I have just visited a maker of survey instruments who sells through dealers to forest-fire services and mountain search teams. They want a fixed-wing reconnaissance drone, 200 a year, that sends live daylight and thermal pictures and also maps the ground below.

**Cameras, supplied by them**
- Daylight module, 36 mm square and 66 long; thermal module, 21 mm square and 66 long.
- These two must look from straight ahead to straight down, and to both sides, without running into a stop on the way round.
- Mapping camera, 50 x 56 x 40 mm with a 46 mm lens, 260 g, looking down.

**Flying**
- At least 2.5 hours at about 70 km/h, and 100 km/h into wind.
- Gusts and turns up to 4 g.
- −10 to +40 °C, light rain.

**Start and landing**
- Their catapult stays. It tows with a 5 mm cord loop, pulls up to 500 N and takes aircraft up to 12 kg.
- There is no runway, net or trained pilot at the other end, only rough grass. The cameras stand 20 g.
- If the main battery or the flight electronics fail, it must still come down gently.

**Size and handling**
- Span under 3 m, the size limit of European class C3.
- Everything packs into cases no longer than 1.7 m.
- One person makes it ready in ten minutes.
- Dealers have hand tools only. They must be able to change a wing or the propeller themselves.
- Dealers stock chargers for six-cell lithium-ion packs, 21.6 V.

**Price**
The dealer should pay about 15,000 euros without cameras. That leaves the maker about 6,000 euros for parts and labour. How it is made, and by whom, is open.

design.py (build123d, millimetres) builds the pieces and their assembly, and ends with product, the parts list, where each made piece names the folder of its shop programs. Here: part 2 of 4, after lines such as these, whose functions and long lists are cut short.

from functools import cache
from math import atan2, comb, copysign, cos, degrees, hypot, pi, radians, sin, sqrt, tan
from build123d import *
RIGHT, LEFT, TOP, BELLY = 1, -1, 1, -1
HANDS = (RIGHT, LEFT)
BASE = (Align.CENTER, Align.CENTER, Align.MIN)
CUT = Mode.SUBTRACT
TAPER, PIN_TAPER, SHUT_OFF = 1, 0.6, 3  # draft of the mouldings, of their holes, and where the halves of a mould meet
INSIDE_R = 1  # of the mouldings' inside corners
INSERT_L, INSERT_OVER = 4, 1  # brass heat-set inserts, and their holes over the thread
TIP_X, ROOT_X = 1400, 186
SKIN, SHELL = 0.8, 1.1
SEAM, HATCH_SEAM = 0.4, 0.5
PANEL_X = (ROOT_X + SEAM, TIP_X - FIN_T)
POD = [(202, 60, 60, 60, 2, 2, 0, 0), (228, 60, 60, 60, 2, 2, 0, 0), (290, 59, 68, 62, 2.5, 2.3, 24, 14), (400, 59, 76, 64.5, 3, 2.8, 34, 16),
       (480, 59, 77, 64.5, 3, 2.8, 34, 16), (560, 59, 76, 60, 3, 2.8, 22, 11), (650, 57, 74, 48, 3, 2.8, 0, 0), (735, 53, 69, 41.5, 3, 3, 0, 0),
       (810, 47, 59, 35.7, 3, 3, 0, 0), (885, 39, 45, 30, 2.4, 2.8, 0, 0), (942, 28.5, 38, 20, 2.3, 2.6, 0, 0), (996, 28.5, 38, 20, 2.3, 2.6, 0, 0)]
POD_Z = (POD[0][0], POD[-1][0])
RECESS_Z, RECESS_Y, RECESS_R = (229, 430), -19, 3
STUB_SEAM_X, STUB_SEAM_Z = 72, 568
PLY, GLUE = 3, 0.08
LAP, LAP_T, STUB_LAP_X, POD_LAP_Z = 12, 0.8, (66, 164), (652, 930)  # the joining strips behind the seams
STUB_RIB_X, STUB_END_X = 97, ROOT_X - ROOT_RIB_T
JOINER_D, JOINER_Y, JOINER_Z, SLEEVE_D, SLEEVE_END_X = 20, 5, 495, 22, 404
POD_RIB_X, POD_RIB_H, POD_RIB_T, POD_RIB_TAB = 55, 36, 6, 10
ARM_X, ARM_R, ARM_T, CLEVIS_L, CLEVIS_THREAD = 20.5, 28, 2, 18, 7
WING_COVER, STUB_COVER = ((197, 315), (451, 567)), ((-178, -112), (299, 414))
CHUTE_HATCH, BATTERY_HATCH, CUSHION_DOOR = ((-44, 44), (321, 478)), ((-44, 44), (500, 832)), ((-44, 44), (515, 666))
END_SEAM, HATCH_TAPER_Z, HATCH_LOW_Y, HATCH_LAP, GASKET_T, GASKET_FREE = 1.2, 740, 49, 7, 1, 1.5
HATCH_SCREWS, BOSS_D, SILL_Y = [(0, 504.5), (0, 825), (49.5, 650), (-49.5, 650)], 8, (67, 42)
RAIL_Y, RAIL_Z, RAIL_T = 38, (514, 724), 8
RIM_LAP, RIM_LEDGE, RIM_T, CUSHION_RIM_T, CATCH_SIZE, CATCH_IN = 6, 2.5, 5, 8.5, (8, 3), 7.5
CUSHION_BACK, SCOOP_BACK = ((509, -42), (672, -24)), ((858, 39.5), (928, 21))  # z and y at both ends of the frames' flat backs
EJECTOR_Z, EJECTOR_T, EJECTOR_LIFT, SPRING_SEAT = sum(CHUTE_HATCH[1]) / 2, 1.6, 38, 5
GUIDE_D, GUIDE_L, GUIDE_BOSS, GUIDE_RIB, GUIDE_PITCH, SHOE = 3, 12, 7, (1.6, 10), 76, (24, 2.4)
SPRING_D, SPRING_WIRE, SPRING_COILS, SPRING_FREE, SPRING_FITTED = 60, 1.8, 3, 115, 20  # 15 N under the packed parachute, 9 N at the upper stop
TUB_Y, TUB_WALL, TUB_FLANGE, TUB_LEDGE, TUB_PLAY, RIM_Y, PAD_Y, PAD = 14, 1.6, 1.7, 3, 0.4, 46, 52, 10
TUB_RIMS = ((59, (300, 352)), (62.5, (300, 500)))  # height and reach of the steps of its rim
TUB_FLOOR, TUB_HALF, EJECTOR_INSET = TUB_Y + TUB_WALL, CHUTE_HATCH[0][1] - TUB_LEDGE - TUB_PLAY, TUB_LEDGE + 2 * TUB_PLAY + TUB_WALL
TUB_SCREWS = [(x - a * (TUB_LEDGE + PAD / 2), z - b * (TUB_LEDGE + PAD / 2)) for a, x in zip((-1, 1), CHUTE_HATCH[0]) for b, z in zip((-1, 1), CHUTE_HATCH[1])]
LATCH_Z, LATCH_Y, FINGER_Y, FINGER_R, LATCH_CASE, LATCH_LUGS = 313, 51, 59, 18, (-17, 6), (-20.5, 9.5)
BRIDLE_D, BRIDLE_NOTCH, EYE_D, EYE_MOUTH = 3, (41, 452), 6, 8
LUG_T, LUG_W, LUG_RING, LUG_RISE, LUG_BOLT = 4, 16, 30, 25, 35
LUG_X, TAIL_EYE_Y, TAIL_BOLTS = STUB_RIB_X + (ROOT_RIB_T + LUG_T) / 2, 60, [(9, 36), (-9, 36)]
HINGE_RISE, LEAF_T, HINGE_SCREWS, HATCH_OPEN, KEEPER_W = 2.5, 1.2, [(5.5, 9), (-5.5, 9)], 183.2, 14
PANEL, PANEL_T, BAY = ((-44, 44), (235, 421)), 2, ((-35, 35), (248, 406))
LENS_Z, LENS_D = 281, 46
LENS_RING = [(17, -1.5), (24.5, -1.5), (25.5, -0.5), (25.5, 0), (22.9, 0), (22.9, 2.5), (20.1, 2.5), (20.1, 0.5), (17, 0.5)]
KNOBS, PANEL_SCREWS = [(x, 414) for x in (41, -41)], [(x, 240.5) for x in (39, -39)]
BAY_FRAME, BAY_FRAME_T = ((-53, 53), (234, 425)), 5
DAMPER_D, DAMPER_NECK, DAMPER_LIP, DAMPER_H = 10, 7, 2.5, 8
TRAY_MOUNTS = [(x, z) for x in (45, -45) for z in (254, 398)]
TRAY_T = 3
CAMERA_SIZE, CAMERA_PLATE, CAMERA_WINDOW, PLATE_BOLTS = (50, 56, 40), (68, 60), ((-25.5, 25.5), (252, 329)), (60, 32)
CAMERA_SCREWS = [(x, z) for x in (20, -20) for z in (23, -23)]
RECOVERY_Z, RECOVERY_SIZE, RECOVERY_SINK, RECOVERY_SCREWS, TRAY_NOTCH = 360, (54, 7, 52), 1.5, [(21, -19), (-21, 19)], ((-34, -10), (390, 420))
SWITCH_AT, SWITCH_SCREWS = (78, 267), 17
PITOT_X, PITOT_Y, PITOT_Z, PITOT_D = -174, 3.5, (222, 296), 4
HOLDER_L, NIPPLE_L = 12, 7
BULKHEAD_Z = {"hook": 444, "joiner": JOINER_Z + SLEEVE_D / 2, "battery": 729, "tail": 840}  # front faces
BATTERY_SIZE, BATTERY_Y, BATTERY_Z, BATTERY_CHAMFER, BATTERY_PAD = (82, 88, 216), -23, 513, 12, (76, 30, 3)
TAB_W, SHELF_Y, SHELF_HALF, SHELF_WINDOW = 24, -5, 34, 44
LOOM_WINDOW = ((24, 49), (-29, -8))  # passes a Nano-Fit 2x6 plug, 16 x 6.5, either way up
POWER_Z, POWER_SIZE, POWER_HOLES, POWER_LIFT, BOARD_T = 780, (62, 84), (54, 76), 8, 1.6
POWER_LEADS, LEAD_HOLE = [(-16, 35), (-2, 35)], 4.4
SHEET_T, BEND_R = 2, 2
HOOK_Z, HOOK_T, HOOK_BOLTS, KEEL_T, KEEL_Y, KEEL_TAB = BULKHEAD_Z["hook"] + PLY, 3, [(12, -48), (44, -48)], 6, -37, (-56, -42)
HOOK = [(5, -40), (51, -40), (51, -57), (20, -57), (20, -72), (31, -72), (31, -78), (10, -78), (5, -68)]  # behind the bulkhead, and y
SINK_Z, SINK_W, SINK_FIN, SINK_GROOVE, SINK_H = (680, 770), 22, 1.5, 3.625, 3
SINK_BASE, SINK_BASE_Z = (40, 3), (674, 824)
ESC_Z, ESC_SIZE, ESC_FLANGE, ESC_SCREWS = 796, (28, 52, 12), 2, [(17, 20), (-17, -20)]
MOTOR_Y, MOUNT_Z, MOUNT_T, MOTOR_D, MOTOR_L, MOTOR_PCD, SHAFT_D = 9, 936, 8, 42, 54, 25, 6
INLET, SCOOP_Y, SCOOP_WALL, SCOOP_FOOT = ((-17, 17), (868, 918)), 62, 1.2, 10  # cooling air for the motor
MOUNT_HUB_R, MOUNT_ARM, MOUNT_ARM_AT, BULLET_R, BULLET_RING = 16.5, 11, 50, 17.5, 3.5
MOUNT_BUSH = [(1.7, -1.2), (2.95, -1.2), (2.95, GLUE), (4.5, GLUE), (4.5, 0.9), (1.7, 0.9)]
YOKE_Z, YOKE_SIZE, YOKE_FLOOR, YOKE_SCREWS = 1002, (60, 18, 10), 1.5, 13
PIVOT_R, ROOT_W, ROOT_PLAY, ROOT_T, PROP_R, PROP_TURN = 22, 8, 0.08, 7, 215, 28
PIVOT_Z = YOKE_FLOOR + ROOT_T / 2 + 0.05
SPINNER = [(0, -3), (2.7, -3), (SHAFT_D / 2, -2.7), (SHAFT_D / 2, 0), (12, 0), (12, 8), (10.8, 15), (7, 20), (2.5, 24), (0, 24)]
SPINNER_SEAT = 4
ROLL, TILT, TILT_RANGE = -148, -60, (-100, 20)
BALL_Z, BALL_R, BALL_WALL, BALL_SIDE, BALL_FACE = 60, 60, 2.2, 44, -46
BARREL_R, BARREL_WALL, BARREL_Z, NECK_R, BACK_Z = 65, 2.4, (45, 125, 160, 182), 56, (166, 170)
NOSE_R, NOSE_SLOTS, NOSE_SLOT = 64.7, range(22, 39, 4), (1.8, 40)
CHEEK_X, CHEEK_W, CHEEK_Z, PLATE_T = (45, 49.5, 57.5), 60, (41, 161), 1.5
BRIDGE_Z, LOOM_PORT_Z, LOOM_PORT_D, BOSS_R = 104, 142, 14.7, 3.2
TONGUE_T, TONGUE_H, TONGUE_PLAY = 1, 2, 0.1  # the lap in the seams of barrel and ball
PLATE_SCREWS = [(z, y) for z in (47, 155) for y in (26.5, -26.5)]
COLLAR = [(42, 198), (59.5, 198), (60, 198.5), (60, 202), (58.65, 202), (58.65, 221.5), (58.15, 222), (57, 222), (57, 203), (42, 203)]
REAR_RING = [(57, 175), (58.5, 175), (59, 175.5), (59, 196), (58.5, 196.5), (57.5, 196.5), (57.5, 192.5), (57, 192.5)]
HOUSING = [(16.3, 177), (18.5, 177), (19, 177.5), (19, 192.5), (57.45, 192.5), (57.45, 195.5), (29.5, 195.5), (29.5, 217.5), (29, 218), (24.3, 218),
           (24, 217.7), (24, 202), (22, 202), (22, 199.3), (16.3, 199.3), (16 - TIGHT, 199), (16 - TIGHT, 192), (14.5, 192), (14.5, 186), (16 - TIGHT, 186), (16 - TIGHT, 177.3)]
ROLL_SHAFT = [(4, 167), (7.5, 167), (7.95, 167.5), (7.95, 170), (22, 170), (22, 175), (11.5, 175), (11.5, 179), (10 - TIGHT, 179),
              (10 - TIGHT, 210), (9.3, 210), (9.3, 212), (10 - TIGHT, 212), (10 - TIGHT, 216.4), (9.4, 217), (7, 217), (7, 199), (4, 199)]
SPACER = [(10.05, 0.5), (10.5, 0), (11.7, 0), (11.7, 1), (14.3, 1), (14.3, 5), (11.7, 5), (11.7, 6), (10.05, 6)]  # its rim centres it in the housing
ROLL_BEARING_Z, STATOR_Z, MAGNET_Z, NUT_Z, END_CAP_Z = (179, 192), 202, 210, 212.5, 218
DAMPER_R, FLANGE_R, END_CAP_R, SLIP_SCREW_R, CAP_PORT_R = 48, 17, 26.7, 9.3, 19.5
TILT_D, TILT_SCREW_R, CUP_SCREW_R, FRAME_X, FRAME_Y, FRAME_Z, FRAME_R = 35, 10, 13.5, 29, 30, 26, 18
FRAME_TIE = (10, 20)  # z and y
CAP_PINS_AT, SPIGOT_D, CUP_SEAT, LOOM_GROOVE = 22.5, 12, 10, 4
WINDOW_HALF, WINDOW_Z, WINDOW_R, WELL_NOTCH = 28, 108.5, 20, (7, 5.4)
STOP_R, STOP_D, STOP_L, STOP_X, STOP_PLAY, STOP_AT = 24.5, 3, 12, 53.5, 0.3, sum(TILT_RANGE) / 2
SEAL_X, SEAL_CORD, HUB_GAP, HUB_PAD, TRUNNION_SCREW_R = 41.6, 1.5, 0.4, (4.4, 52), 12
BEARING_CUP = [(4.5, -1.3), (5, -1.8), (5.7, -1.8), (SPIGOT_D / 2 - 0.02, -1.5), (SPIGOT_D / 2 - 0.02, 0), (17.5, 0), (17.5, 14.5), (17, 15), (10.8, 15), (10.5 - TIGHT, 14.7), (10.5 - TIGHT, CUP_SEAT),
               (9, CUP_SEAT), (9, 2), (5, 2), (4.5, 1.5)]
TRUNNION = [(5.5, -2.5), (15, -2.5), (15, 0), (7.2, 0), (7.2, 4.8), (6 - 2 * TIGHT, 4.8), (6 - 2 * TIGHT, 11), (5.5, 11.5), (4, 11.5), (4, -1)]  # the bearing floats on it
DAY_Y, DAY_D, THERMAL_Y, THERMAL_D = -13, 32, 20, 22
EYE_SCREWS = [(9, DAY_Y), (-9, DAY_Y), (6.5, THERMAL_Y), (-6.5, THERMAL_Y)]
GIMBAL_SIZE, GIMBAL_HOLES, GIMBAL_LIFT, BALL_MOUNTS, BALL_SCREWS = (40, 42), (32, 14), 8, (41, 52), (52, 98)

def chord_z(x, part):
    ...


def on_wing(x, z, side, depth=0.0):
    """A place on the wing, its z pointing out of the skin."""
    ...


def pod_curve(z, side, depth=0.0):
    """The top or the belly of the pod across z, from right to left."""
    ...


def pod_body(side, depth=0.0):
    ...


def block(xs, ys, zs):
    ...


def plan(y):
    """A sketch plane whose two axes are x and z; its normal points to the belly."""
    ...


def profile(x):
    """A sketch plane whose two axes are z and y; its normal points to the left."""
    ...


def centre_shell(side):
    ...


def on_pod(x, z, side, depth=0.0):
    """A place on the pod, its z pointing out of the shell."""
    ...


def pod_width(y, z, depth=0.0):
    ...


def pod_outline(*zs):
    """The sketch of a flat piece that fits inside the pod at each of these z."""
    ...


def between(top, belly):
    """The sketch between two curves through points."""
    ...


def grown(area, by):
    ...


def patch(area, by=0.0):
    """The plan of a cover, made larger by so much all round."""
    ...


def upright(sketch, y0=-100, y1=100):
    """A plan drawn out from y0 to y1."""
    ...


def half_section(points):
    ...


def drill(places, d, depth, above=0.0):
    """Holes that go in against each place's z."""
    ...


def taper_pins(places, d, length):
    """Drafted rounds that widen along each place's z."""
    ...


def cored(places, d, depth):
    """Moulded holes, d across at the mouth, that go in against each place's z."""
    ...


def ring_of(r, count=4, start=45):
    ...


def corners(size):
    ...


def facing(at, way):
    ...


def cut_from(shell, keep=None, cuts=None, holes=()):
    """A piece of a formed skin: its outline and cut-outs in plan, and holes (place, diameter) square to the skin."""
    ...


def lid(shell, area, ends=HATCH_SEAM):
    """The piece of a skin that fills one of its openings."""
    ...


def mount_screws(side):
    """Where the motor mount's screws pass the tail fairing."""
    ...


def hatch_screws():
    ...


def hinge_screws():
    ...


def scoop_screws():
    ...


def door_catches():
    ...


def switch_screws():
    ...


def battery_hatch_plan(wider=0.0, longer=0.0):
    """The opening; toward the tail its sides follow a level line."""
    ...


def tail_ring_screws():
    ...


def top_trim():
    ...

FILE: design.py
def stub_panel_area(hand):
    return sorted((hand * STUB_SEAM_X, hand * (ROOT_X + 5))), (STUB_SEAM_Z, chord_z(ROOT_X, 1) + 5)


def belly_trim():
    with BuildSketch() as cuts:
        add([patch(area) for area in (BAY, CUSHION_DOOR, STUB_COVER, *map(stub_panel_area, HANDS))])
        add(patch(((-SINK_W / 2, SINK_W / 2), (SINK_Z[0] - 2, SINK_Z[1] + 2)), 0.5))
        with Locations((0, HOOK_Z + 18)):
            SlotOverall(30, HOOK_T + 0.8, rotation=90)
    drain = on_pod(0, BULKHEAD_Z["tail"] + 2 * PLY, BELLY)  # for rain that comes in with the cooling air
    holes = [(facing((x, RECESS_Y, z), (0, -1, 0)), 3.4) for x, z in KNOBS + PANEL_SCREWS] + [(on_wing(*SWITCH_AT, BELLY), 7)] + [(place, 2.4) for place in switch_screws()]
    return {"cuts": cuts.sketch, "holes": holes + [(place, 6) for place in mount_screws(BELLY)] + [(place, 2.4) for place in (*tail_ring_screws(), drain)]}


def parachute_hatch_trim():
    with BuildSketch() as notches:
        with Locations(*[(hand * BRIDLE_NOTCH[0], BRIDLE_NOTCH[1]) for hand in HANDS]):
            SlotOverall(14, BRIDLE_D + 1)
    return {"cuts": notches.sketch}


def hatch_trim():
    return {"holes": [(place * Pos(0, 0, GASKET_T + SHELL), 3.4) for place in hatch_screws()]}


def make_top_shell():
    return cut_from(centre_shell(TOP), **top_trim())


def make_belly():
    return cut_from(centre_shell(BELLY), **belly_trim())


def make_right_stub_panel():
    return cut_from(lid(centre_shell(BELLY), stub_panel_area(RIGHT)))


def make_left_stub_panel():
    return cut_from(lid(centre_shell(BELLY), stub_panel_area(LEFT)))


def make_parachute_hatch():
    return cut_from(lid(centre_shell(TOP), CHUTE_HATCH, END_SEAM), **parachute_hatch_trim())


def pod_layer(side, outer, inner, within):
    """What lies between two depths under the outside of the pod."""
    return (pod_body(side, outer) & within) - pod_body(side, inner)


def make_battery_hatch():
    """A hood that laps over the opening all round; the hand lifts it by its sides"""
    return cut_from(pod_layer(TOP, -GASKET_T - SHELL, -GASKET_T, block((-70, 70), (HATCH_LOW_Y - HATCH_LAP - 1, 100), grown(BATTERY_HATCH, HATCH_LAP)[1])), **hatch_trim())


def make_hatch_gasket():
    """The hood squeezes it by a third"""
    return cut_from(pod_layer(TOP, -GASKET_FREE, 0.0, upright(battery_hatch_plan(3, 5.5), 30, 100).solid()), cuts=battery_hatch_plan())


def make_cushion_door():
    return cut_from(lid(centre_shell(BELLY), CUSHION_DOOR, END_SEAM))


def catch_pads(by):
    """The blocks round the door's magnets."""
    return [place * block(*grown([(-6, 6), (-7, 7)], by), (-3, 2 * CATCH_SIZE[1] + 1.2 + by)) for place in door_catches()]


def flat_back(ends):
    """The plane that trims a frame inside the pod, its z toward the shell."""
    (z0, y0), (z1, y1) = ends
    return Plane((0, y0, z0), (1, 0, 0), Vector(0, z1 - z0, y0 - y1) * copysign(1, y0))


def make_cushion_frame():
    """Stiffens the opening; two magnets draw the door onto its ledge"""
    with BuildPart() as frame:
        add(upright(patch(CUSHION_DOOR, RIM_LAP), -100, 0))
        split(bisect_by=flat_back(CUSHION_BACK))
        add([upright(patch(CUSHION_DOOR, -RIM_LEDGE), -110, 0), pod_body(BELLY, SHELL + CUSHION_RIM_T)], mode=CUT)
        add(catch_pads(0))
        add(pod_body(BELLY, SHELL), mode=Mode.INTERSECT)
        drill(door_catches(), CATCH_SIZE[0] + 0.8, 1, above=2 * CATCH_SIZE[1])
        add(flat_back(CUSHION_BACK).to_local_coords(frame.part.solid()), mode=Mode.REPLACE)
    return frame.part


def make_scoop():
    """Rams air through the fairing, and comes off to reach the motor's plugs"""
    (_, half), (front, rear) = INLET
    foot = (grown(INLET, 3)[0], grown(INLET, SCOOP_FOOT)[1])
    heel = on_pod(0, rear, TOP).position.Y
    with BuildPart() as scoop:
        add(pod_body(TOP, -GASKET_T - SHELL) & block(foot[0], (25, 100), foot[1]))
        for wall, mode in ((SCOOP_WALL, Mode.ADD), (0, CUT)):
            with BuildSketch(profile(0)):
                with BuildLine():
                    Polyline((front, SCOOP_Y + wall), (front, 26), (rear + wall, 26), (rear + wall, heel + 2 + wall))
                    TangentArc((front, SCOOP_Y + wall), (rear + wall, heel + 2 + wall), tangent=(1, -0.1))
                make_face()
            extrude(amount=half + wall, both=True, mode=mode)
        add(pod_body(TOP), mode=CUT)
        drill(scoop_screws(), 2.4, 1, above=4)
    return scoop.part


def make_scoop_frame():
    """Carries the tail's load round the opening"""
    with BuildPart() as frame:
        add(pod_layer(TOP, SHELL, SHELL + RIM_T, block(grown(INLET, 8)[0], (20, 100), grown(INLET, SCOOP_FOOT)[1])))
        add(upright(patch(INLET)), mode=CUT)
        split(bisect_by=flat_back(SCOOP_BACK))
        drill(scoop_screws(), 1.75, 8)
        add(flat_back(SCOOP_BACK).to_local_coords(frame.part.solid()), mode=Mode.REPLACE)
    return frame.part


def tail_section(depth):
    curves = [pod_curve(POD_Z[1], side, depth) for side in (TOP, BELLY)]
    points = [curve @ (k / 10 if curve is curves[0] else 1 - k / 10) for curve in curves for k in range(10)]
    with BuildSketch() as sketch:
        with BuildLine():
            Spline(*[(p.X, p.Y) for p in points], periodic=True)
        make_face()
    return sketch.sketch


def make_tail_ring():
    """The rounded end of the fairing; cooling air leaves round the motor."""
    with BuildPart() as ring:
        for rise, depth in ((0, 0), (2.5, 0.9), (4.5, 3.2)):
            with BuildSketch(Plane.XY.offset(rise)):
                add(tail_section(depth))
        loft()
        extrude(pod_outline(POD_Z[1] - 8, POD_Z[1]), amount=8, dir=(0, 0, -1))
        extrude(tail_section(4), amount=10, both=True, mode=CUT)
        screws = [Pos(0, 0, -POD_Z[1]) * place for place in tail_ring_screws()]
        add([place * Solid.make_cylinder(3, 4.5, Plane.XY.offset(-7)) for place in screws])
        drill(screws, 1.75, 7.5)
    return ring.part


def make_collar_skid():
    with BuildPart() as skid:
        with BuildSketch(plan(-50)):
            SlotOverall(30, 10)
        extrude(amount=15)
        add(make_ring(2 * POD[0][1] + 0.4, 2 * POD[0][1] + 5.4, 20).moved(Pos(0, 0, -10)), mode=Mode.INTERSECT)
    return skid.part


def sill(k, blank):
    """A block under the edge of the battery opening, with the boss on which a hatch screw stops"""
    screw = hatch_screws()[k]
    with BuildPart() as ledge:
        add(blank)
        add(pod_body(TOP, SHELL), mode=Mode.INTERSECT)
        add(screw * Solid.make_cylinder(BOSS_D / 2, 5, Plane.XY.offset(-2.5)) & pod_body(TOP, -GASKET_T))
        drill([screw], 4, 5, above=3)
    return ledge.part


def make_front_sill():
    return sill(0, block((-26, 26), (SILL_Y[0], 100), (BATTERY_HATCH[1][0] - 6, BULKHEAD_Z["joiner"] + PLY)))


def make_rear_sill():
    return sill(1, block((-16, 16), (SILL_Y[1], 100), (HATCH_SCREWS[1][1] - 7, BULKHEAD_Z["tail"])))


def bay_rail(k, hand):
    """Stiffens a long side of the opening between the bulkheads, and guides the battery."""
    half, zs = BATTERY_HATCH[0][1], [RAIL_Z[0] + (RAIL_Z[1] - RAIL_Z[0]) * n / 8 for n in range(9)]
    side_view = between([(z, on_pod(half, z, TOP, SHELL).position.Y) for z in zs], [(z, RAIL_Y) for z in RAIL_Z])
    return sill(k, Solid.extrude(profile(hand * (half - 1)) * side_view.face(), (hand * RAIL_T, 0, 0)))


def make_right_rail():
    return bay_rail(2, RIGHT)


def make_left_rail():
    return bay_rail(3, LEFT)


# Parachute bay

def corner_pads(by, ys):
    return [block((x - PAD / 2 - by, x + PAD / 2 + by), ys, (z - PAD / 2 - by, z + PAD / 2 + by)) for x, z in TUB_SCREWS]


def latch_inserts():
    """Those of the latch servo, then those of the hinge."""
    return [facing((x, LATCH_Y + 2, LATCH_Z), (0, -1, 0)) for x in LATCH_LUGS] + [place * Pos(0, 0, -LEAF_T - SHELL - 0.2) for place in hinge_screws()]


def tub_inserts():
    return [facing((x, PAD_Y, z), (0, 1, 0)) for x, z in TUB_SCREWS]


def make_hatch_frame():
    """Stiffens the opening, and carries the hatch, the latch servo and the tub."""
    with BuildPart() as frame:
        add(upright(patch(CHUTE_HATCH, TUB_LEDGE), RIM_Y, 100))
        add(block((LATCH_LUGS[0] - 8, LATCH_LUGS[1] + 20), (LATCH_Y + 2, 100), (LATCH_Z - 6, CHUTE_HATCH[1][0])))
        add(block((-11, 11), (SILL_Y[0], 100), (CHUTE_HATCH[1][1], CHUTE_HATCH[1][1] + 14)))
        add(upright(patch(CHUTE_HATCH, -TUB_LEDGE), 0, 110), mode=CUT)
        add(corner_pads(0.1, (RIM_Y, PAD_Y)))
        add(block((LATCH_LUGS[0] - 3, LATCH_LUGS[1] + 3), (30, LATCH_Y + 2), (LATCH_Z - 7, LATCH_Z + 6.3)), mode=CUT)
        add(block(grown([LATCH_CASE], 0.3)[0], (30, FINGER_Y), (LATCH_Z - 7, LATCH_Z + 6.3)), mode=CUT)
        add(block((-5, FINGER_R + 4), (FINGER_Y - 0.6, FINGER_Y + ARM_T + 0.6), (LATCH_Z - 7, LATCH_Z + FINGER_R)), mode=CUT)
        drill(latch_inserts(), 2 + INSERT_OVER, INSERT_L + 2, above=1)
        drill(tub_inserts(), 2.5 + INSERT_OVER, PAD_Y - RIM_Y)
        add(pod_body(TOP, SHELL), mode=Mode.INTERSECT)
    return frame.part


def tub_body(depth):
    """The tub's shape up to the shell, depth inside its walls."""
    with BuildPart() as body:
        add(upright(patch(CHUTE_HATCH, -TUB_LEDGE - TUB_PLAY - depth), TUB_Y + depth, 100))
        add(corner_pads(TUB_PLAY + depth + 0.1, (0, PAD_Y + depth / TUB_WALL * TUB_FLANGE)), mode=CUT)
        add(pod_body(TOP, SHELL), mode=Mode.INTERSECT)
    return body.part


def guide_pins():
    """The outer ends of the ejector's pins, each with its z outward."""
    return [facing((hand * (TUB_HALF - TUB_PLAY), TUB_FLOOR + GUIDE_BOSS / 2, EJECTOR_Z + way * GUIDE_PITCH / 2), (hand, 0, 0)) for hand in HANDS for way in (1, -1)]


def guide_ribs(by=0.0):
    """What thickens the tub's walls round their slots, made larger by so much."""
    deep, wide = GUIDE_RIB[0] + TUB_WALL - TUB_PLAY + by, GUIDE_RIB[1] / 2 + by
    return [pin * block((-GUIDE_BOSS, 100), (-wide, wide), (-deep, 0)) for pin in guide_pins()]


def make_parachute_tub():
    """Lifts out with the ejector to reach the autopilot. The upper ends of its four slots stop the ejector."""
    slot, seat_r = EJECTOR_LIFT + GUIDE_D + 1, SPRING_D / 2 - SPRING_WIRE - 0.5
    with BuildPart() as tub:
        add(tub_body(0))
        add([block(CHUTE_HATCH[0], (y, 100), zs) for y, zs in TUB_RIMS], mode=CUT)
        add(tub_body(TUB_WALL) - guide_ribs(), mode=CUT)
        add(block((-KEEPER_W / 2 - 2, FINGER_R + 4), (FINGER_Y - 5, 100), (LATCH_Z, LATCH_Z + FINGER_R)), mode=CUT)
        drill(tub_inserts(), 3.1, 1, above=3)
        with BuildSketch(*map(Plane, guide_pins())):
            with Locations((EJECTOR_LIFT + (GUIDE_D - slot) / 2, 0)):
                RectangleRounded(slot, GUIDE_D + 2 * TUB_PLAY, 2 * TUB_PLAY)
        extrude(amount=GUIDE_RIB[0] + TUB_WALL, both=True, mode=CUT)
        add(spring_seat() * make_ring(2 * (seat_r - TUB_WALL), 2 * seat_r, SPRING_SEAT))
    return tub.part


def spring_seat():
    return facing((0, TUB_FLOOR, EJECTOR_Z), (0, 1, 0))


def ejector_humps(by=0.0):
    """The cup over the spring, a shoe at each wall that keeps the plate from cocking, and the bosses of the pins."""
    half, inset, height = GUIDE_BOSS / 2 + by, GUIDE_RIB[0] + TUB_WALL, SPRING_FITTED + EJECTOR_T
    reaches = [(far - near) / 2 for near, far in grown(CHUTE_HATCH, -EJECTOR_INSET)]
    return [spring_seat() * Solid.make_cylinder(SPRING_D / 2 + 0.5 + EJECTOR_T + by, height),
            *[Pos(0, TUB_FLOOR, EJECTOR_Z) * Rot(0, 90 * k, 0) * block((reach - SHOE[1] - by, reach + by), (0, height + by), (-SHOE[0] / 2 - by, SHOE[0] / 2 + by)) for k, reach in enumerate(2 * reaches)],
            *[pin * block((-GUIDE_BOSS / 2, half), (-half, half), (-GUIDE_L - 2 - by, by - inset)) for pin in guide_pins()]]


def make_ejector_plate():
    """The sprung floor that throws the parachute out, at 1.7 m/s, when the latch lets go."""
    with BuildPart() as plate:
        add(upright(patch(CHUTE_HATCH, -EJECTOR_INSET), TUB_FLOOR, TUB_FLOOR + EJECTOR_T))
        add(corner_pads(2 * TUB_PLAY + TUB_WALL + 0.1, (0, PAD_Y)) + guide_ribs(TUB_PLAY), mode=CUT)
        add(ejector_humps())
        drill([spring_seat()], SPRING_D + 1, 0, above=SPRING_FITTED)
        drill(guide_pins(), GUIDE_D + 0.2, GUIDE_L)
    return plate.part


def make_ejector_spring():
    return make_ring(SPRING_D - 2 * SPRING_WIRE, SPRING_D, SPRING_FITTED)


def lug(outline, eye):
    with BuildPart() as plate:
        extrude(outline, amount=LUG_T / 2, both=True)
        with Locations(*[facing((*eye, way * LUG_T / 2), (0, 0, way)) for way in (1, -1)]):
            CounterSinkHole(EYE_D / 2, EYE_MOUTH / 2, counter_sink_angle=90)
    return plate.part


def make_bridle_lug():
    """Rings the joiner's sleeve; its eye stands above the skin."""
    with BuildSketch() as outline:
        Circle(LUG_RING / 2)
        for x, y in ((0, LUG_RISE), (-LUG_BOLT, 0)):
            SlotCenterPoint((x / 2, y / 2), (x, y), LUG_W)
        Circle(SLEEVE_D / 2 + 0.1, mode=CUT)
        with Locations((-LUG_BOLT, 0)):
            Circle(4.3 / 2, mode=CUT)
    return lug(outline.sketch, (0, LUG_RISE))


def make_tail_lug():
    x, y = TAIL_BOLTS[0]
    with BuildSketch() as outline:
        SlotCenterPoint((0, y), (x, y), LUG_W + 1)
        SlotCenterPoint((0, (y + TAIL_EYE_Y) / 2), (0, TAIL_EYE_Y), LUG_W)
        with Locations(*TAIL_BOLTS):
            Circle(4.3 / 2, mode=CUT)
    return lug(outline.sketch, (0, TAIL_EYE_Y))


def make_keeper():
    """The hatch's spine, with the lip that the latch finger holds down."""
    z, y, end = LATCH_Z + FINGER_R, FINGER_Y - 0.1, CHUTE_HATCH[1][1] - 2 * TUB_LEDGE
    with BuildPart() as keeper:
        with BuildSketch(profile(0)):
            Polygon((z - 4, y - 3), (z + 8, y - 3), (z + 8, y + 6), (z + 40, y + 9), (end, y + 10), (end, 90), (z + 4, 90), (z + 4, y), (z - 4, y), align=None)
        extrude(amount=KEEPER_W / 2, both=True)
        with BuildSketch(Plane.XY.offset(z + 4)):  # the ramp on which the finger draws the hatch shut
            Polygon((1, y), (KEEPER_W / 2, y - 1.5), (KEEPER_W / 2, y), align=None)
        extrude(amount=-8, mode=CUT)
        add(pod_body(TOP, SHELL), mode=Mode.INTERSECT)
    return keeper.part


# Bulkheads and trays

def bulkhead(name, windows, tabs=(), holes=(), keel=False):
    """windows: x range and y range; tabs: the tops of the trays that it carries; holes: x, y, diameter."""
    with BuildPart() as plate:
        with BuildSketch():
            add(pod_outline(BULKHEAD_Z[name], BULKHEAD_Z[name] + PLY))
            for window in windows:
                add(patch(window), mode=CUT)
            for y in tabs:
                with Locations((0, y - PLY / 2)):
                    Rectangle(TAB_W + 2 * GLUE, PLY + 2 * GLUE, mode=CUT)
            if keel:
                with Locations((-(HOOK_T + KEEL_T) / 2, sum(KEEL_TAB) / 2)):
                    Rectangle(KEEL_T + 2 * GLUE, KEEL_TAB[1] - KEEL_TAB[0] + 2 * GLUE, mode=CUT)
                with Locations(*[(hand * POD_RIB_X, JOINER_Y + way * (POD_RIB_H - POD_RIB_TAB) / 2) for hand in HANDS for way in (1, -1)]):
                    Rectangle(POD_RIB_T + 2 * GLUE, POD_RIB_TAB + 2 * GLUE, mode=CUT)
            else:  # notches for the joining strips
                with Locations(*[(hand * (pod_width(-LAP, BULKHEAD_Z[name] + PLY, SHELL) - LAP_T - 2 * SEAM + 5), 0) for hand in HANDS]):
                    Rectangle(10, 2 * (LAP + 8), mode=CUT)
            for x, y, d in holes:
                with Locations((x, y)):
                    Circle(d / 2, mode=CUT)
        extrude(amount=PLY)
    return plate.part


def make_hook_bulkhead():
    tub, rim = (grown(CHUTE_HATCH, by)[0] for by in (1 - TUB_LEDGE, TUB_LEDGE + 1.5))
    return bulkhead("hook", [(tub, (TUB_Y - TUB_PLAY, 100)), (rim, (RIM_Y, 100)), ((-44, 44), (-16, 3))], keel=True)


def make_joiner_bulkhead():
    looms = [(sorted(hand * x for x in LOOM_WINDOW[0]), LOOM_WINDOW[1]) for hand in HANDS]
    return bulkhead("joiner", [((-60, 60), (SILL_Y[0], 100)), ((-30, 30), (26, 54)), ((-30, -14), (-48, -36)), *looms], [BATTERY_Y], keel=True)


def make_battery_bulkhead():
    return bulkhead("battery", [((-26, 26), (12, 100)), ((-SINK_BASE[0] / 2 - 2, SINK_BASE[0] / 2 + 2), (-60, -34))], [BATTERY_Y, SHELF_Y], [(49, 10, 16)])


def make_tail_bulkhead():
    return bulkhead("tail", [((-24, 24), (3, 26)), ((-18, 18), (-26.5, -12))], [SHELF_Y], [(x, y, 4.1) for x, y in TAIL_BOLTS])


def make_pod_rib():
    """Forks over the joiner's sleeve, and hangs the hook and joiner bulkheads on it."""
    front, rear = BULKHEAD_Z["hook"], BULKHEAD_Z["joiner"] + PLY
    with BuildPart() as rib:
        with BuildSketch(profile(0)):
            with Locations(((front + rear) / 2, JOINER_Y)):
                Rectangle(rear - front, POD_RIB_H)
            with Locations((front, JOINER_Y)):
                Rectangle(2 * PLY, POD_RIB_H - 2 * POD_RIB_TAB, mode=CUT)
            with Locations((rear, JOINER_Y)):
                Rectangle(2 * (rear - JOINER_Z), POD_RIB_H - 2 * POD_RIB_TAB, mode=CUT)
            with Locations((JOINER_Z, JOINER_Y)):
                Circle(SLEEVE_D / 2 + GLUE, mode=CUT)
        extrude(amount=POD_RIB_T / 2, both=True)
    return rib.part


def tray_plan(front, rear, half):
    """Between two bulkheads, with a tab in each."""
    length = BULKHEAD_Z[rear] - BULKHEAD_Z[front] - PLY
    with BuildSketch() as sketch:
        with Locations((0, BULKHEAD_Z[rear] - length / 2)):
            Rectangle(2 * half, length)
            Rectangle(TAB_W, length + 2 * PLY)
    return sketch.sketch


def make_battery_tray():
    with BuildPart() as tray:
        with BuildSketch(plan(0)):
            add(tray_plan("joiner", "battery", BATTERY_SIZE[0] / 2 - BATTERY_CHAMFER))
        extrude(amount=PLY)
    return tray.part


def make_power_shelf():
    with BuildPart() as shelf:
        with BuildSketch(plan(0)):
            add(tray_plan("battery", "tail", SHELF_HALF))
            with Locations((0, POWER_Z)):
                RectangleRounded(SHELF_WINDOW, POWER_SIZE[1], 6, mode=CUT)
                with Locations(*corners(POWER_HOLES)):
                    Circle(3.2 / 2, mode=CUT)
        extrude(amount=PLY)
    return shelf.part

def make_avionics_tray():
    with BuildPart() as tray:
        with BuildSketch(plan(0)):
            add(patch((BAY_FRAME[0], grown(BAY, 4)[1])))
            with Locations(*TRAY_MOUNTS):
                Circle(DAMPER_NECK / 2, mode=CUT)
            add([patch(CAMERA_WINDOW), patch(TRAY_NOTCH)], mode=CUT)
            with Locations((0, RECOVERY_Z)):
                RectangleRounded(26, 42, 5, mode=CUT)
                with Locations(*RECOVERY_SCREWS):
                    Circle(3 / 2, mode=CUT)
            with Locations((0, LENS_Z)), Locations(*corners(PLATE_BOLTS)):
                Circle(3 / 2, mode=CUT)
        extrude(amount=TRAY_T)
    return tray.part


def make_camera_plate():
    """Comes out through the recess with the camera on it."""
    with BuildPart() as plate:
        with BuildSketch(plan(0)):
            RectangleRounded(*CAMERA_PLATE, 4)
            Circle(LENS_D / 2 + 1, mode=CUT)
            with Locations(*CAMERA_SCREWS, *corners(PLATE_BOLTS)):
                Circle(3.4 / 2, mode=CUT)
        extrude(amount=SHEET_T)
    return plate.part


def make_hook_keel():
    """Leads the pull of the launch into the belly and two bulkheads."""
    length = BULKHEAD_Z["joiner"] - HOOK_Z
    foot = [(length * k / 4, on_pod(HOOK_T / 2 + KEEL_T, HOOK_Z + length * k / 4, BELLY, SHELL).position.Y + GLUE) for k in range(5)]
    with BuildPart() as keel:
        with BuildSketch(profile(-HOOK_T / 2)):
            add(between([(0, KEEL_Y), (length, KEEL_Y)], foot))
            with Locations((length / 2, sum(KEEL_TAB) / 2)):
                Rectangle(length + 2 * PLY, KEEL_TAB[1] - KEEL_TAB[0])
            with Locations(*HOOK_BOLTS):
                Circle(4.1 / 2, mode=CUT)
        extrude(amount=KEEL_T)
    return keel.part


def make_launch_hook():
    with BuildPart() as hook:
        with BuildSketch(profile(0)) as outline:
            Polygon(*HOOK, align=None)
            fillet(outline.vertices(), 2.5)
            with Locations(*HOOK_BOLTS):
                Circle(4.3 / 2, mode=CUT)
        extrude(amount=HOOK_T / 2, both=True)
    return hook.part


def make_pitot_holder():
    """Its nipple meets the tube's static outlet."""
    half = STUB_END_X + PITOT_X
    with BuildPart() as holder:
        Box(2 * half, 10, HOLDER_L)
        nipple = facing((half + NIPPLE_L, 0, 0), (1, 0, 0))
        add(nipple * Solid.make_cylinder(3 / 2, NIPPLE_L, Plane.XY.offset(-NIPPLE_L)))
        drill([nipple], 1.5, half + NIPPLE_L)
        Hole(PITOT_D / 2 + 0.1)
    return holder.part


# Camera recess

def make_recess_panel():
    with BuildPart() as panel:
        with BuildSketch(plan(0)):
            add(patch(PANEL))
            with Locations(*KNOBS):
                Circle(8)
            with Locations(*KNOBS, *PANEL_SCREWS):
                Circle(3.4 / 2, mode=CUT)
            with Locations((0, LENS_Z)):
                Circle(LENS_D / 2, mode=CUT)
        extrude(amount=PANEL_T)
    return panel.part


def make_lens_ring():
    return make_turned(LENS_RING)


def make_bay_frame():
    """Stiffens the floor of the recess and takes the inserts of panel and tray"""
    with BuildPart() as frame:
        with BuildSketch(plan(0)):
            add(patch(BAY_FRAME))
            add(patch(BAY), mode=CUT)
            with Locations(*KNOBS, *PANEL_SCREWS, *TRAY_MOUNTS):
                Circle(4 / 2, mode=CUT)
        extrude(amount=BAY_FRAME_T)
    return frame.part


# Propeller drive

@cache
def sink_seat():
    """On the inside of the belly at the middle of the slot: y forward, z into the pod."""
    a, b = (on_pod(SINK_BASE[0] / 2, z, BELLY, SHELL).position for z in SINK_BASE_Z)
    at = a + (b - a) * (sum(SINK_Z) / 2 - a.Z) / (b.Z - a.Z)
    return Plane((0, at.Y + 0.02, at.Z), (1, 0, 0), (0, b.Z - a.Z, a.Y - b.Y)).location


def controller_screws():
    """On the back of the heat sink."""
    return [Pos(x, sum(SINK_Z) / 2 - ESC_Z + y, SINK_BASE[1]) for x, y in ESC_SCREWS]


def make_heat_sink():
    length = SINK_Z[1] - SINK_Z[0]
    with BuildPart() as sink:
        with Locations((0, (sum(SINK_Z) - sum(SINK_BASE_Z)) / 2)):
            Box(SINK_BASE[0], SINK_BASE_Z[1] - SINK_BASE_Z[0], SINK_BASE[1], align=BASE)
        with BuildSketch():
            with GridLocations(SINK_FIN + SINK_GROOVE, 0, 5, 1):
                Rectangle(SINK_FIN, length)
        extrude(amount=-SINK_H)
        drill(controller_screws(), 2, SINK_BASE[1])
    return sink.part


def make_motor_mount():
    """A cross; the cooling air passes between its arms"""
    with BuildPart() as mount:
        with BuildSketch(Plane.XY.offset(MOUNT_Z)):
            with Locations((0, MOTOR_Y)):
                Circle(MOUNT_HUB_R)
                for hand in HANDS:
                    Rectangle(2 * MOTOR_D, MOUNT_ARM, rotation=hand * MOUNT_ARM_AT)
                Circle(SHAFT_D / 2 + 1.5, mode=CUT)
                with Locations((0, -BULLET_R - 1)):
                    Circle(2 * BULLET_RING + 0.5, mode=CUT)
                with Locations(*ring_of(MOTOR_PCD / 2)):  # motor face: four M3 on a 25 circle
                    Circle(3.4 / 2, mode=CUT)
            add(pod_outline(*range(MOUNT_Z, POD_Z[1], MOUNT_T)), mode=Mode.INTERSECT)
        extrude(amount=MOUNT_T)
        drill(mount_screws(TOP) + mount_screws(BELLY), 3, 10)
    return mount.part


def make_mount_bush():
    """Bonded into the fairing; it keeps the screw's clamp off the plastic."""
    return make_turned(MOUNT_BUSH)


def make_yoke():
    length, width, height = YOKE_SIZE
    wall, slot = PIVOT_R - ROOT_T / 2 - 0.05, ROOT_W + ROOT_PLAY  # folding blade root: 8 wide, 3 pivot
    with BuildPart() as yoke:
        with BuildSketch():
            RectangleRounded(length, width, 2)
        extrude(amount=height)
        with BuildSketch(Plane.XY.offset(YOKE_FLOOR)):
            with PolarLocations(wall, 2):
                Rectangle(length, slot, align=(Align.MIN, Align.CENTER))
            with PolarLocations(wall + 1.6, 2):
                SlotCenterToCenter(slot, 3.2, rotation=90)
        extrude(amount=height, mode=CUT)
        Hole(SHAFT_D / 2 + 0.05)
        with Locations(*ring_of(YOKE_SCREWS / 2, 2, 0)):
            Hole(3.2 / 2)
        drill([facing((hand * PIVOT_R, width / 2, PIVOT_Z), (0, 1, 0)) for hand in HANDS], 3.1, width)
    return yoke.part


def make_spinner():
    with BuildPart() as spinner:
        revolve(half_section(SPINNER), Axis.Z)
        seats = [Pos(x, y, SPINNER_SEAT) for x, y in ring_of(YOKE_SCREWS / 2, 2, 0)]
        drill(seats, 3.2, SPINNER_SEAT)
        drill(seats, 6, 0, above=20)
    return spinner.part


# Turret

def make_nose_collar():
    with BuildPart() as collar:
        revolve(half_section(COLLAR), Axis.Z)
        drill([Pos(x, y, END_CAP_Z) for x, y in ring_of(DAMPER_R)], 3, 30)  # turret flange: four M3
    return collar.part


def make_rear_ring():
    return make_turned(REAR_RING)


def make_roll_housing():
    with BuildPart() as housing:
        revolve(half_section(HOUSING), Axis.Z)  # seats two 6804 bearings
        drill([Pos(x, y, END_CAP_Z) for x, y in ring_of(DAMPER_R)], DAMPER_NECK, 30)
        drill([Pos(x, y, END_CAP_Z) for x, y in ring_of(END_CAP_R)], 2.5, 8)
        drill([Pos(x, y, END_CAP_Z) for x, y in ring_of(END_CAP_R, 2, CAP_PINS_AT)], 2, 5)
    return housing.part


def make_roll_shaft():
    with BuildPart() as shaft:
        revolve(half_section(ROLL_SHAFT), Axis.Z)
        drill([Pos(x, y, ROLL_BEARING_Z[0]) for x, y in ring_of(FLANGE_R)], 3, 10)
    return shaft.part


def make_bearing_spacer():
    return make_turned(SPACER)


def make_end_cap():
    with BuildPart() as cap:
        with BuildSketch():
            Circle(END_CAP_R + 4)
            for spots, d in (([(0, 0)], 12.6), (ring_of(END_CAP_R), 2.9), (ring_of(END_CAP_R, 2, CAP_PINS_AT), 2.05), (ring_of(SLIP_SCREW_R, 2), 2), (ring_of(CAP_PORT_R, start=0), 11)):
                with Locations(*spots):
                    Circle(d / 2, mode=CUT)
        extrude(amount=SHEET_T)
    return cap.part


def neck_screws():
    return [Rot(0, 0, turn + 22.5) * facing((NECK_R, 0, sum(BACK_Z) / 2), (1, 0, 0)) for turn in range(0, 360, 45)]


def stop_seat():
    """The tilt stop pin in the right cheek, its z toward the ball."""
    return Rot(STOP_AT, 0, 0) * facing((STOP_X, 0, STOP_R), (-1, 0, 0))


def make_back_plate():
    with BuildPart() as plate:
        with BuildSketch(Plane.XY.offset(BACK_Z[0])):
            Circle(NECK_R - 2.1)
            for spots, d in (([(0, 0)], 16), (ring_of(FLANGE_R), 3.4), (ring_of(36, 8), 20)):
                with Locations(*spots):
                    Circle(d / 2, mode=CUT)
        extrude(amount=BACK_Z[1] - BACK_Z[0])
        drill(neck_screws(), 2, 8.2)
    return plate.part


def cheek_inserts(hands=HANDS):
    return [facing((hand * CHEEK_X[2], y, z), (hand, 0, 0)) for hand in hands for z, y in PLATE_SCREWS]


def round_axle(r, hand=RIGHT):
    """Four places round the tilt axis, on the floor of a cheek's wire channel."""
    return [facing((hand * CHEEK_X[1], y, BALL_Z + z), (hand, 0, 0)) for y, z in ring_of(r)]


def stop_boss():
    return Pos(0, 0, BALL_Z) * stop_seat()


def barrel_bore(depth):
    """Half the section of the barrel's inside, so far under its skin."""
    _, shoulder, rim, end = BARREL_Z
    r, throat = BARREL_R - depth, (NECK_R + 3 - depth, rim - 1)
    with BuildSketch(Plane.YZ) as section:
        with BuildLine():
            CenterArc((0, BALL_Z), r, -90, 90)
            Line((r, BALL_Z), (r, shoulder))
            TangentArc((r, shoulder), throat, tangent=(0, 1))
            Polyline(throat, (NECK_R - 4, BACK_Z[0] - 1.2), (NECK_R - 4, BACK_Z[0] - 0.15), (NECK_R - 2, BACK_Z[0]), (NECK_R - 2, end + 1), (0, end + 1), (0, BALL_Z - r))
        make_face()
    return section.sketch


def barrel_window():
    """The cameras look out here when tilted down."""
    with BuildSketch(plan(-CHEEK_W / 2)) as window:
        Polygon((0, 0), (WINDOW_HALF, 0), (WINDOW_HALF, WINDOW_Z - WINDOW_HALF * tan(radians(SHUT_OFF))), (0, WINDOW_Z), align=None)
        fillet(window.vertices().group_by(Axis.X)[-1].sort_by(Axis.Y)[-1], WINDOW_R)
    return window.sketch


def barrel_outside(hand):
    """Half the barrel with its cheek before it is hollowed; both halves are drawn on the right."""
    lip, shoulder, rim, end = BARREL_Z
    middle, length, lean = sum(CHEEK_Z) / 2, CHEEK_Z[1] - CHEEK_Z[0], tan(radians(SHUT_OFF))
    with BuildPart() as barrel:
        with BuildSketch(Plane.YZ) as section:
            with BuildLine():
                Polyline((BARREL_R, shoulder), (BARREL_R, BALL_Z), (BARREL_R - 1.2, lip - 1), (0, lip - 1), (0, end + 0.5), (NECK_R, end + 0.5), (NECK_R, rim + 4), (NECK_R + 3, rim))
                TangentArc((BARREL_R, shoulder), (NECK_R + 3, rim), tangent=(0, 1))
            make_face()
            fillet(section.vertices().sort_by_distance((NECK_R, rim + 4))[0], 2 * INSIDE_R)
        revolve(axis=-Axis.Z, revolution_arc=180)
        for z, way in ((lip, 1), (end, -1)):
            split(bisect_by=Plane((0, 0, z), z_dir=(-lean, 0, way)))
        add(Solid.make_sphere(NOSE_R, Plane((0, 0, BALL_Z), (0, 0, 1), (1, 0, 0))) & block((CHEEK_X[0], BARREL_R - 1), (-BARREL_R, BARREL_R), (-BARREL_R, lip + 4)))
        split(bisect_by=profile(CHEEK_X[2]))
        with BuildSketch(profile(CHEEK_X[2])):
            with Locations((middle, 0)):
                Rectangle(length, CHEEK_W)
        extrude(amount=CHEEK_X[2] - CHEEK_X[0] - 1, taper=-TAPER)
        with BuildSketch(profile(CHEEK_X[2])) as channel:  # for the wires
            with Locations((middle, 0)):
                Rectangle(length - 4, CHEEK_W - 2 * BARREL_WALL)
            with Locations(*[(z + copysign(BOSS_R, z - middle), y + copysign(BOSS_R, y)) for z, y in PLATE_SCREWS]):
                Rectangle(4 * BOSS_R, 4 * BOSS_R, mode=CUT)
            fillet(channel.vertices(), 2)
        extrude(amount=CHEEK_X[2] - CHEEK_X[1], taper=TAPER, mode=CUT)
        fillet(barrel.edges(Select.LAST).group_by(Axis.X)[0], INSIDE_R)
        with BuildSketch(profile(CHEEK_X[1])):  # between the ribs on the cheek's nose
            with Locations(*[(z, 0) for z in NOSE_SLOTS]):
                Rectangle(*NOSE_SLOT)
        extrude(amount=CHEEK_X[1] - BARREL_R, taper=-TAPER, mode=CUT)
        cored(cheek_inserts([RIGHT]), 2 + INSERT_OVER, CHEEK_X[2] - CHEEK_X[1])
        if hand == RIGHT:
            add(taper_pins([stop_boss()], 2 * BOSS_R + 0.6, STOP_X - CHEEK_X[1]))
    return barrel.part


@cache
def barrel_half(hand):
    """As it leaves the mould. The right half has the tongue of the seam, the left one the rebate."""
    lip, _, rim, _ = BARREL_Z
    back = CHEEK_X[1] - BARREL_WALL
    with BuildPart() as hollow:
        revolve(barrel_bore(BARREL_WALL), -Axis.Z, 180)
        with BuildSketch(profile(back)) as tray:  # the wall behind channel and ribs
            with Locations((sum(CHEEK_Z) / 2, 0)):
                Rectangle(CHEEK_Z[1] - CHEEK_Z[0] + 1, CHEEK_W)
            Rectangle(2 * BALL_Z, NOSE_SLOT[1] + 2 * BARREL_WALL)
        extrude(amount=back - BARREL_R, taper=-TAPER, mode=CUT)
        run_out = Plane.XY.offset(rim - 10)
        neck = hollow.part.split(run_out)
        split(bisect_by=run_out, keep=Keep.BOTTOM)
        fillet([edge for edge in hollow.edges() if abs(edge.center().Y) > CHEEK_W / 2 and edge.bounding_box().min.X > back + 1], INSIDE_R)
        add(neck)
        add(Solid.make_cone(TILT_D / 2 - 1, TILT_D / 2 + 2, 3, Plane((CHEEK_X[0], 0, BALL_Z), (0, 0, 1), (1, 0, 0))), mode=CUT)
        if hand == RIGHT:
            add(taper_pins([stop_boss() * facing((0, 0, STOP_X - CHEEK_X[0]), (0, 0, -1))], 2 * BOSS_R + 0.6, 3), mode=CUT)
    with BuildPart() as half:
        add(barrel_outside(hand))
        add(hollow.part, mode=CUT)
        lap = barrel_bore(BARREL_WALL - TONGUE_T - TONGUE_PLAY * (hand == LEFT)) - barrel_bore(BARREL_WALL + (hand == LEFT))
        for turn, front in ((0, lip + 4), (180, WINDOW_Z + 3)):
            seam = Rot(0, 0, turn) * (lap & block((-1, 1), (0, BARREL_R), (front + hand * SEAM, rim - 3 - hand * SEAM))).face()
            extrude(seam, TONGUE_H + 2 * TONGUE_PLAY * (hand == LEFT), dir=(-hand, 0, 0), mode=Mode.ADD if hand == RIGHT else CUT)
        extrude(barrel_window(), BARREL_R, mode=CUT)
        with BuildSketch(profile(CHEEK_X[1])):
            with Locations((BRIDGE_Z, 0)), GridLocations(0, 5.2, 1, 2):  # for a cable tie
                SlotOverall(5, 2.2)
        extrude(amount=CHEEK_X[1] - CHEEK_X[0], mode=CUT)
        cored([facing((back, 0, LOOM_PORT_Z), (-1, 0, 0))], LOOM_PORT_D, 2 * BARREL_WALL)
        cored([facing((CHEEK_X[0], 0, BALL_Z), (-1, 0, 0))], LOOM_PORT_D, 2 * BARREL_WALL)
        if hand == RIGHT:
            cored([stop_boss() * Rot(180, 0, 0)], STOP_D - 0.4, STOP_X - CHEEK_X[0])
        else:
            add(block((BALL_SIDE, back), (-LOOM_GROOVE / 2, LOOM_GROOVE / 2), (0, BALL_Z)), mode=CUT)  # the ball's loom lies here as the ball goes in
            mirror(about=Plane.YZ, mode=Mode.REPLACE)
    return half.part


def barrel_holes(hand):
    """Drilled in a jig: places, diameter, depth. Those of the motor's M2.5 screws are ISO 273 coarse."""
    seat = CHEEK_X[1] - CHEEK_X[0]
    cheek = [(round_axle(TILT_SCREW_R), 3.1, seat), ([stop_boss() * Rot(180, 0, 0)], STOP_D + 0.1, STOP_X - CHEEK_X[0])] if hand == RIGHT else [(round_axle(TRUNNION_SCREW_R, LEFT), 2.5 + INSERT_OVER, seat)]
    return [([place for place in neck_screws() if place.position.X * hand > 0], 2.4, BARREL_WALL), *cheek]


def turret_housing(hand):
    with BuildPart() as half:
        add(barrel_half(hand))
        for holes in barrel_holes(hand):
            drill(*holes)
    return half.part


def make_turret_housing():
    return turret_housing(RIGHT)


def make_idler_housing():
    return turret_housing(LEFT)


def make_cheek_plate():
    with BuildPart() as plate:
        with BuildSketch(profile(0)):
            with Locations((sum(CHEEK_Z) / 2, 0)):
                RectangleRounded(CHEEK_Z[1] - CHEEK_Z[0], CHEEK_W, 2)
            with Locations(*PLATE_SCREWS):
                Circle(2.4 / 2, mode=CUT)
        extrude(amount=PLATE_T / 2, both=True)
    return plate.part


def ball_section(depth):
    """The ball at its seam, so far under its skin."""
    with BuildSketch() as section:
        Circle(BALL_R - depth)
        Rectangle(2 * (BALL_SIDE - depth), 2 * BALL_R + 2, mode=Mode.INTERSECT)
    return section.sketch


def ball_body(way, depth):
    """The half of the ball toward way along z."""
    with BuildPart() as ball:
        with BuildSketch():
            Circle(BALL_R - depth)
            Rectangle(2 * BALL_SIDE + 2, BALL_R + 1, align=(Align.CENTER, Align.MIN), mode=Mode.INTERSECT)
        revolve(axis=Axis((0, 0, 0), (way, 0, 0)), revolution_arc=180)
        for hand in HANDS:
            split(bisect_by=Plane((hand * (BALL_SIDE - depth), 0, 0), z_dir=(-hand, 0, -way * tan(radians(TAPER)))))
        split(bisect_by=Plane.XY.offset(BALL_FACE + 1.5 * depth))
    return ball.part


def in_ball(size, z, way=1):
    return [facing((x, y, z), (0, 0, way)) for x, y in corners(size)]


def ball_half(way, outside, bosses):
    """Hollowed, with a pad at each hub for the groove of a 35 x 1.5 O-ring."""
    bore, floor, half_width = TILT_D / 2 + HUB_GAP, TILT_D / 2 + 0.8 * SEAL_CORD, 0.65 * SEAL_CORD
    with BuildPart() as hollow:
        add(ball_body(way, BALL_WALL))
        fillet([edge for edge in hollow.edges().filter_by(GeomType.CIRCLE) if abs(edge.center().X) > 1], 3 * INSIDE_R)
        with BuildSketch():
            with Locations((BALL_SIDE, 0), (-BALL_SIDE, 0)):
                Rectangle(2 * HUB_PAD[0], HUB_PAD[1])
        extrude(amount=way * BALL_R, taper=-TAPER, mode=CUT)
        fillet([edge for edge in hollow.edges(Select.NEW) + hollow.edges().filter_by(Plane.XY) if abs(edge.center().Z) > 1], INSIDE_R)
        add(bosses, mode=CUT)
    with BuildPart() as half:
        add(outside)
        add(hollow.part, mode=CUT)
        Cylinder(bore, 2 * BALL_R, rotation=(0, 90, 0), mode=CUT)
        with BuildSketch():
            with Locations((SEAL_X, floor), (-SEAL_X, floor)):
                Polygon((half_width, 0), (-half_width, 0), (-half_width - 0.1, -1), (half_width + 0.1, -1), align=None)
        revolve(axis=Axis.X, mode=CUT)
    return half.part


def ball_lap(play=0.0):
    """The tongue that centres the front half and takes a bead of sealant; it stops short of hubs and bosses."""
    with BuildSketch() as lap:
        add(ball_section(BALL_WALL - TONGUE_T - play))
        add(ball_section(BALL_WALL + 10 * play), mode=CUT)
        Rectangle(2 * BALL_R, HUB_PAD[1] + 4 - 4 * play, mode=CUT)
        with Locations(*[Vector(at).normalized() * (BALL_R - BALL_WALL) for at in corners(BALL_SCREWS)]):
            Circle(BOSS_R + 2 - 2 * play, mode=CUT)
    return lap.sketch


def stop_track(length=BALL_WALL + 2):
    """The arc in the ball's side in which the stop pin runs."""
    half = (TILT_RANGE[1] - TILT_RANGE[0]) / 2 - degrees(STOP_PLAY / STOP_R)
    with BuildPart() as track:
        with BuildSketch(profile(STOP_X - STOP_L - 0.6)):
            SlotArc(Edge.make_circle(STOP_R, start_angle=-half, end_angle=half), STOP_D + 2 * STOP_PLAY)
        extrude(amount=length, dir=(1, 0, 0))
    return track.part


def ball_windows():
    return [(facing((0, y, BALL_FACE), (0, 0, -1)), d) for y, d in ((DAY_Y, DAY_D), (THERMAL_Y, THERMAL_D))]


def ball_outside(way):
    """Before it is hollowed: the front with the seats of its windows, the rear with the wells of its screws and the stop track."""
    with BuildPart() as ball:
        add(ball_body(way, 0))
        if way > 0:
            add(taper_pins(in_ball(BALL_SCREWS, BALL_WALL) + in_ball(BALL_MOUNTS, FRAME_Z + SHEET_T + 3), 4.8, BALL_R / 2), mode=CUT)
            with BuildSketch(Plane.XY.offset(WELL_NOTCH[0])):  # the wells by the seam open outward
                for at in corners(BALL_SCREWS):
                    SlotCenterPoint(Vector(at) * 1.1, at, WELL_NOTCH[1])
            extrude(amount=BALL_R / 2, taper=-TAPER, mode=CUT)
            add(stop_track(), mode=CUT)
        else:
            for place, d in ball_windows():
                drill([place], d + 0.3, 2)
    return ball.part


def make_ball_front():
    with BuildPart() as front:
        add(ball_half(-1, ball_outside(-1), taper_pins(in_ball(BALL_SCREWS, 0, -1), 2 * BOSS_R, BALL_R)))
        extrude(ball_lap(TONGUE_PLAY), TONGUE_H + 2 * TONGUE_PLAY, dir=(0, 0, -1), mode=CUT)
        cored(in_ball(BALL_SCREWS, 0), 2 + INSERT_OVER, 13)
        for place, d in ball_windows():
            drill([place], d - 4, 2 * BALL_WALL)
    return front.part


def make_ball_rear():
    bosses = in_ball(BALL_SCREWS, 0) + in_ball(BALL_MOUNTS, FRAME_Z + SHEET_T)
    with BuildPart() as rear:
        add(ball_half(1, ball_outside(1), taper_pins(bosses, 8, BALL_R)))
        extrude(ball_lap(), TONGUE_H, dir=(0, 0, -1))
        drill(bosses, 2.6, 0, above=3)
    return rear.part


def frame_leg():
    """A leg of the camera frame as far as its bend, drawn along z and y."""
    bend = FRAME_Z - BEND_R
    with BuildSketch() as leg:
        Polygon((bend, -FRAME_Y), (bend, FRAME_Y), (bend - 8, FRAME_Y), (-8, 15), (-8, -15), (bend - 8, -FRAME_Y), align=None)
        Circle(FRAME_R)
        with Locations(*ring_of(TILT_SCREW_R), *ring_of(CUP_SCREW_R, start=0)):  # the unused ones let the key through to the other leg
            Circle(2.9 / 2, mode=CUT)
        with Locations(FRAME_TIE), GridLocations(5.2, 0, 2, 1):
            SlotOverall(4.5, 2.2, rotation=90, mode=CUT)
    return leg.sketch


def make_camera_frame():
    bend = FRAME_Z - BEND_R
    with BuildPart() as frame:
        with BuildSketch(plan(0)):
            RectangleRounded(2 * FRAME_X, 2 * (FRAME_Z + SHEET_T), BEND_R + SHEET_T)
            RectangleRounded(2 * (FRAME_X - SHEET_T), 2 * FRAME_Z, BEND_R, mode=CUT)
        extrude(amount=FRAME_Y, both=True)
        split(bisect_by=Plane.XY.offset(bend))
        for hand in HANDS:
            extrude(profile(hand * (FRAME_X - SHEET_T / 2)) * frame_leg(), amount=SHEET_T / 2, both=True)
        Cylinder(SPIGOT_D / 2, 2 * FRAME_X, rotation=(0, 90, 0), mode=CUT)  # reamed in line, for the spigots of motor and bearing cup
        for spots, d in ((EYE_SCREWS, 2.9), (corners(GIMBAL_HOLES), 4.2), (corners(BALL_MOUNTS), 2)):
            drill([Pos(x, y, FRAME_Z + SHEET_T) for x, y in spots], d, SHEET_T)
    return frame.part


def make_bearing_cup():
    with BuildPart() as cup:
        revolve(half_section(BEARING_CUP), Axis.Z)  # seats a 6801 bearing
        drill([facing((x, y, 0), (0, 0, -1)) for x, y in ring_of(CUP_SCREW_R, start=0)], 2.5, 7)
    return cup.part


def make_trunnion():
    with BuildPart() as trunnion:
        revolve(half_section(TRUNNION), Axis.Z)
        with Locations(*ring_of(TRUNNION_SCREW_R)):
            Hole(3.1 / 2)
    return trunnion.part


def circuit_board(size, holes, d, leads=()):
    with BuildPart() as board:
        Box(*size, BOARD_T, align=BASE)
        with Locations(*corners(holes)):
            Hole(d / 2)
        for x, y in leads:
            drill([Pos(x, y, BOARD_T)], LEAD_HOLE, BOARD_T)
    return board.part


def make_power_board():
    return circuit_board(POWER_SIZE, POWER_HOLES, 3.2, POWER_LEADS)


def make_turret_board():
    return circuit_board(GIMBAL_SIZE, GIMBAL_HOLES, 2.7)


# Bought parts

def make_block(*size):
    with BuildPart() as unit:
        Box(*size)
    return unit.part


def make_turned(points):
    with BuildPart() as piece:
        revolve(half_section(points), Axis.Z)
    return piece.part


def make_ring(bore, d, length):
    return make_turned([(bore / 2, 0), (d / 2, 0), (d / 2, length), (bore / 2, length)])


@cache
def make_screw(kind, d, length):
    head, high = {"cap": {2: (3.8, 2), 2.5: (4.5, 2.5), 3: (5.5, 3), 4: (7, 4)}, "button": {2.5: (4.7, 1.4), 3: (5.7, 1.65)}, "pan": {2: (4, 1.6), 2.2: (4.2, 1.8)}}[kind][d]
    with BuildPart() as screw:
        Cylinder(head / 2, high, align=BASE)
        fillet(screw.edges().sort_by(Axis.Z)[-1], high * (0.1 if kind == "cap" else 0.7))
        Cylinder(d / 2, length, align=(Align.CENTER, Align.CENTER, Align.MAX))
        with BuildSketch(Plane.XY.offset(high)):
            if kind == "pan":
                Rectangle(d, d / 4)
                Rectangle(d / 4, d)
            else:
                RegularPolygon(d * 0.42, 6)
        extrude(amount=-high / 2, mode=CUT)
    return screw.part


def make_hexagon(d, flats, high):
    with BuildPart() as nut:
        with BuildSketch():
            RegularPolygon(flats / 2, 6, major_radius=False)
            Circle(d / 2, mode=CUT)
        extrude(amount=high)
    return nut.part


def make_pin(d, length):
    with BuildPart() as pin:
        Cylinder(d / 2, length, align=BASE)
        chamfer(pin.edges().filter_by(GeomType.CIRCLE), d / 10)
    return pin.part


def make_insert(d):
    return make_turned([(d / 2, 0), ((d + INSERT_OVER) / 2, 0), ((d + INSERT_OVER) / 2, -INSERT_L), (d / 2, -INSERT_L)])


def recovery_screws():
    return [facing((x, RECOVERY_SINK - RECOVERY_SIZE[1] / 2, z), (0, -1, 0)) for x, z in RECOVERY_SCREWS]


def make_recovery_unit():
    with BuildPart() as case:
        Box(*RECOVERY_SIZE)
        drill(recovery_screws(), 3.4, RECOVERY_SIZE[1])
        drill(recovery_screws(), 6.5, 0, above=RECOVERY_SINK)
    return case.part


def make_speed_controller():
    with BuildPart() as case:
        Box(*ESC_SIZE)
        with BuildSketch(Plane.XY.offset(-ESC_SIZE[2] / 2)):
            Rectangle(SINK_BASE[0] - 1, ESC_SIZE[1])
            with Locations(*ESC_SCREWS):
                Circle(2.4 / 2, mode=CUT)
        extrude(amount=ESC_FLANGE)
    return case.part


def make_safety_switch():
    with BuildPart() as switch:
        add(block((-5, 5), (-SWITCH_SCREWS / 2 - 2.5, SWITCH_SCREWS / 2 + 2.5), (-8, 0)))
        Cylinder(3.2, 3, align=BASE)
        drill([Pos(*at) for at in ring_of(SWITCH_SCREWS / 2, 2, 90)], 2, 5)
    return switch.part


def make_knob():
    return make_turned([(0, -8), (1.5, -8), (1.5, 0), (4, 0), (4, 1.5), (7.5, 1.5), (7.5, 4), (7, 4.5), (0, 4.5)])


def make_damper():
    lip, neck = DAMPER_D / 2, DAMPER_NECK / 2
    return make_turned([(1.6, 0), (lip, 0), (lip, DAMPER_LIP), (neck, DAMPER_LIP), (neck, DAMPER_H / 2), (1.6, DAMPER_H / 2)])


def make_wing_sleeve():
    length, bore = SLEEVE_END_X - PANEL_X[0], JOINER_D / 2 + 0.05
    return make_turned([(bore, 0), (SLEEVE_D / 2, 0), (SLEEVE_D / 2, length), (0, length), (0, length - 2), (bore, length - 2)])
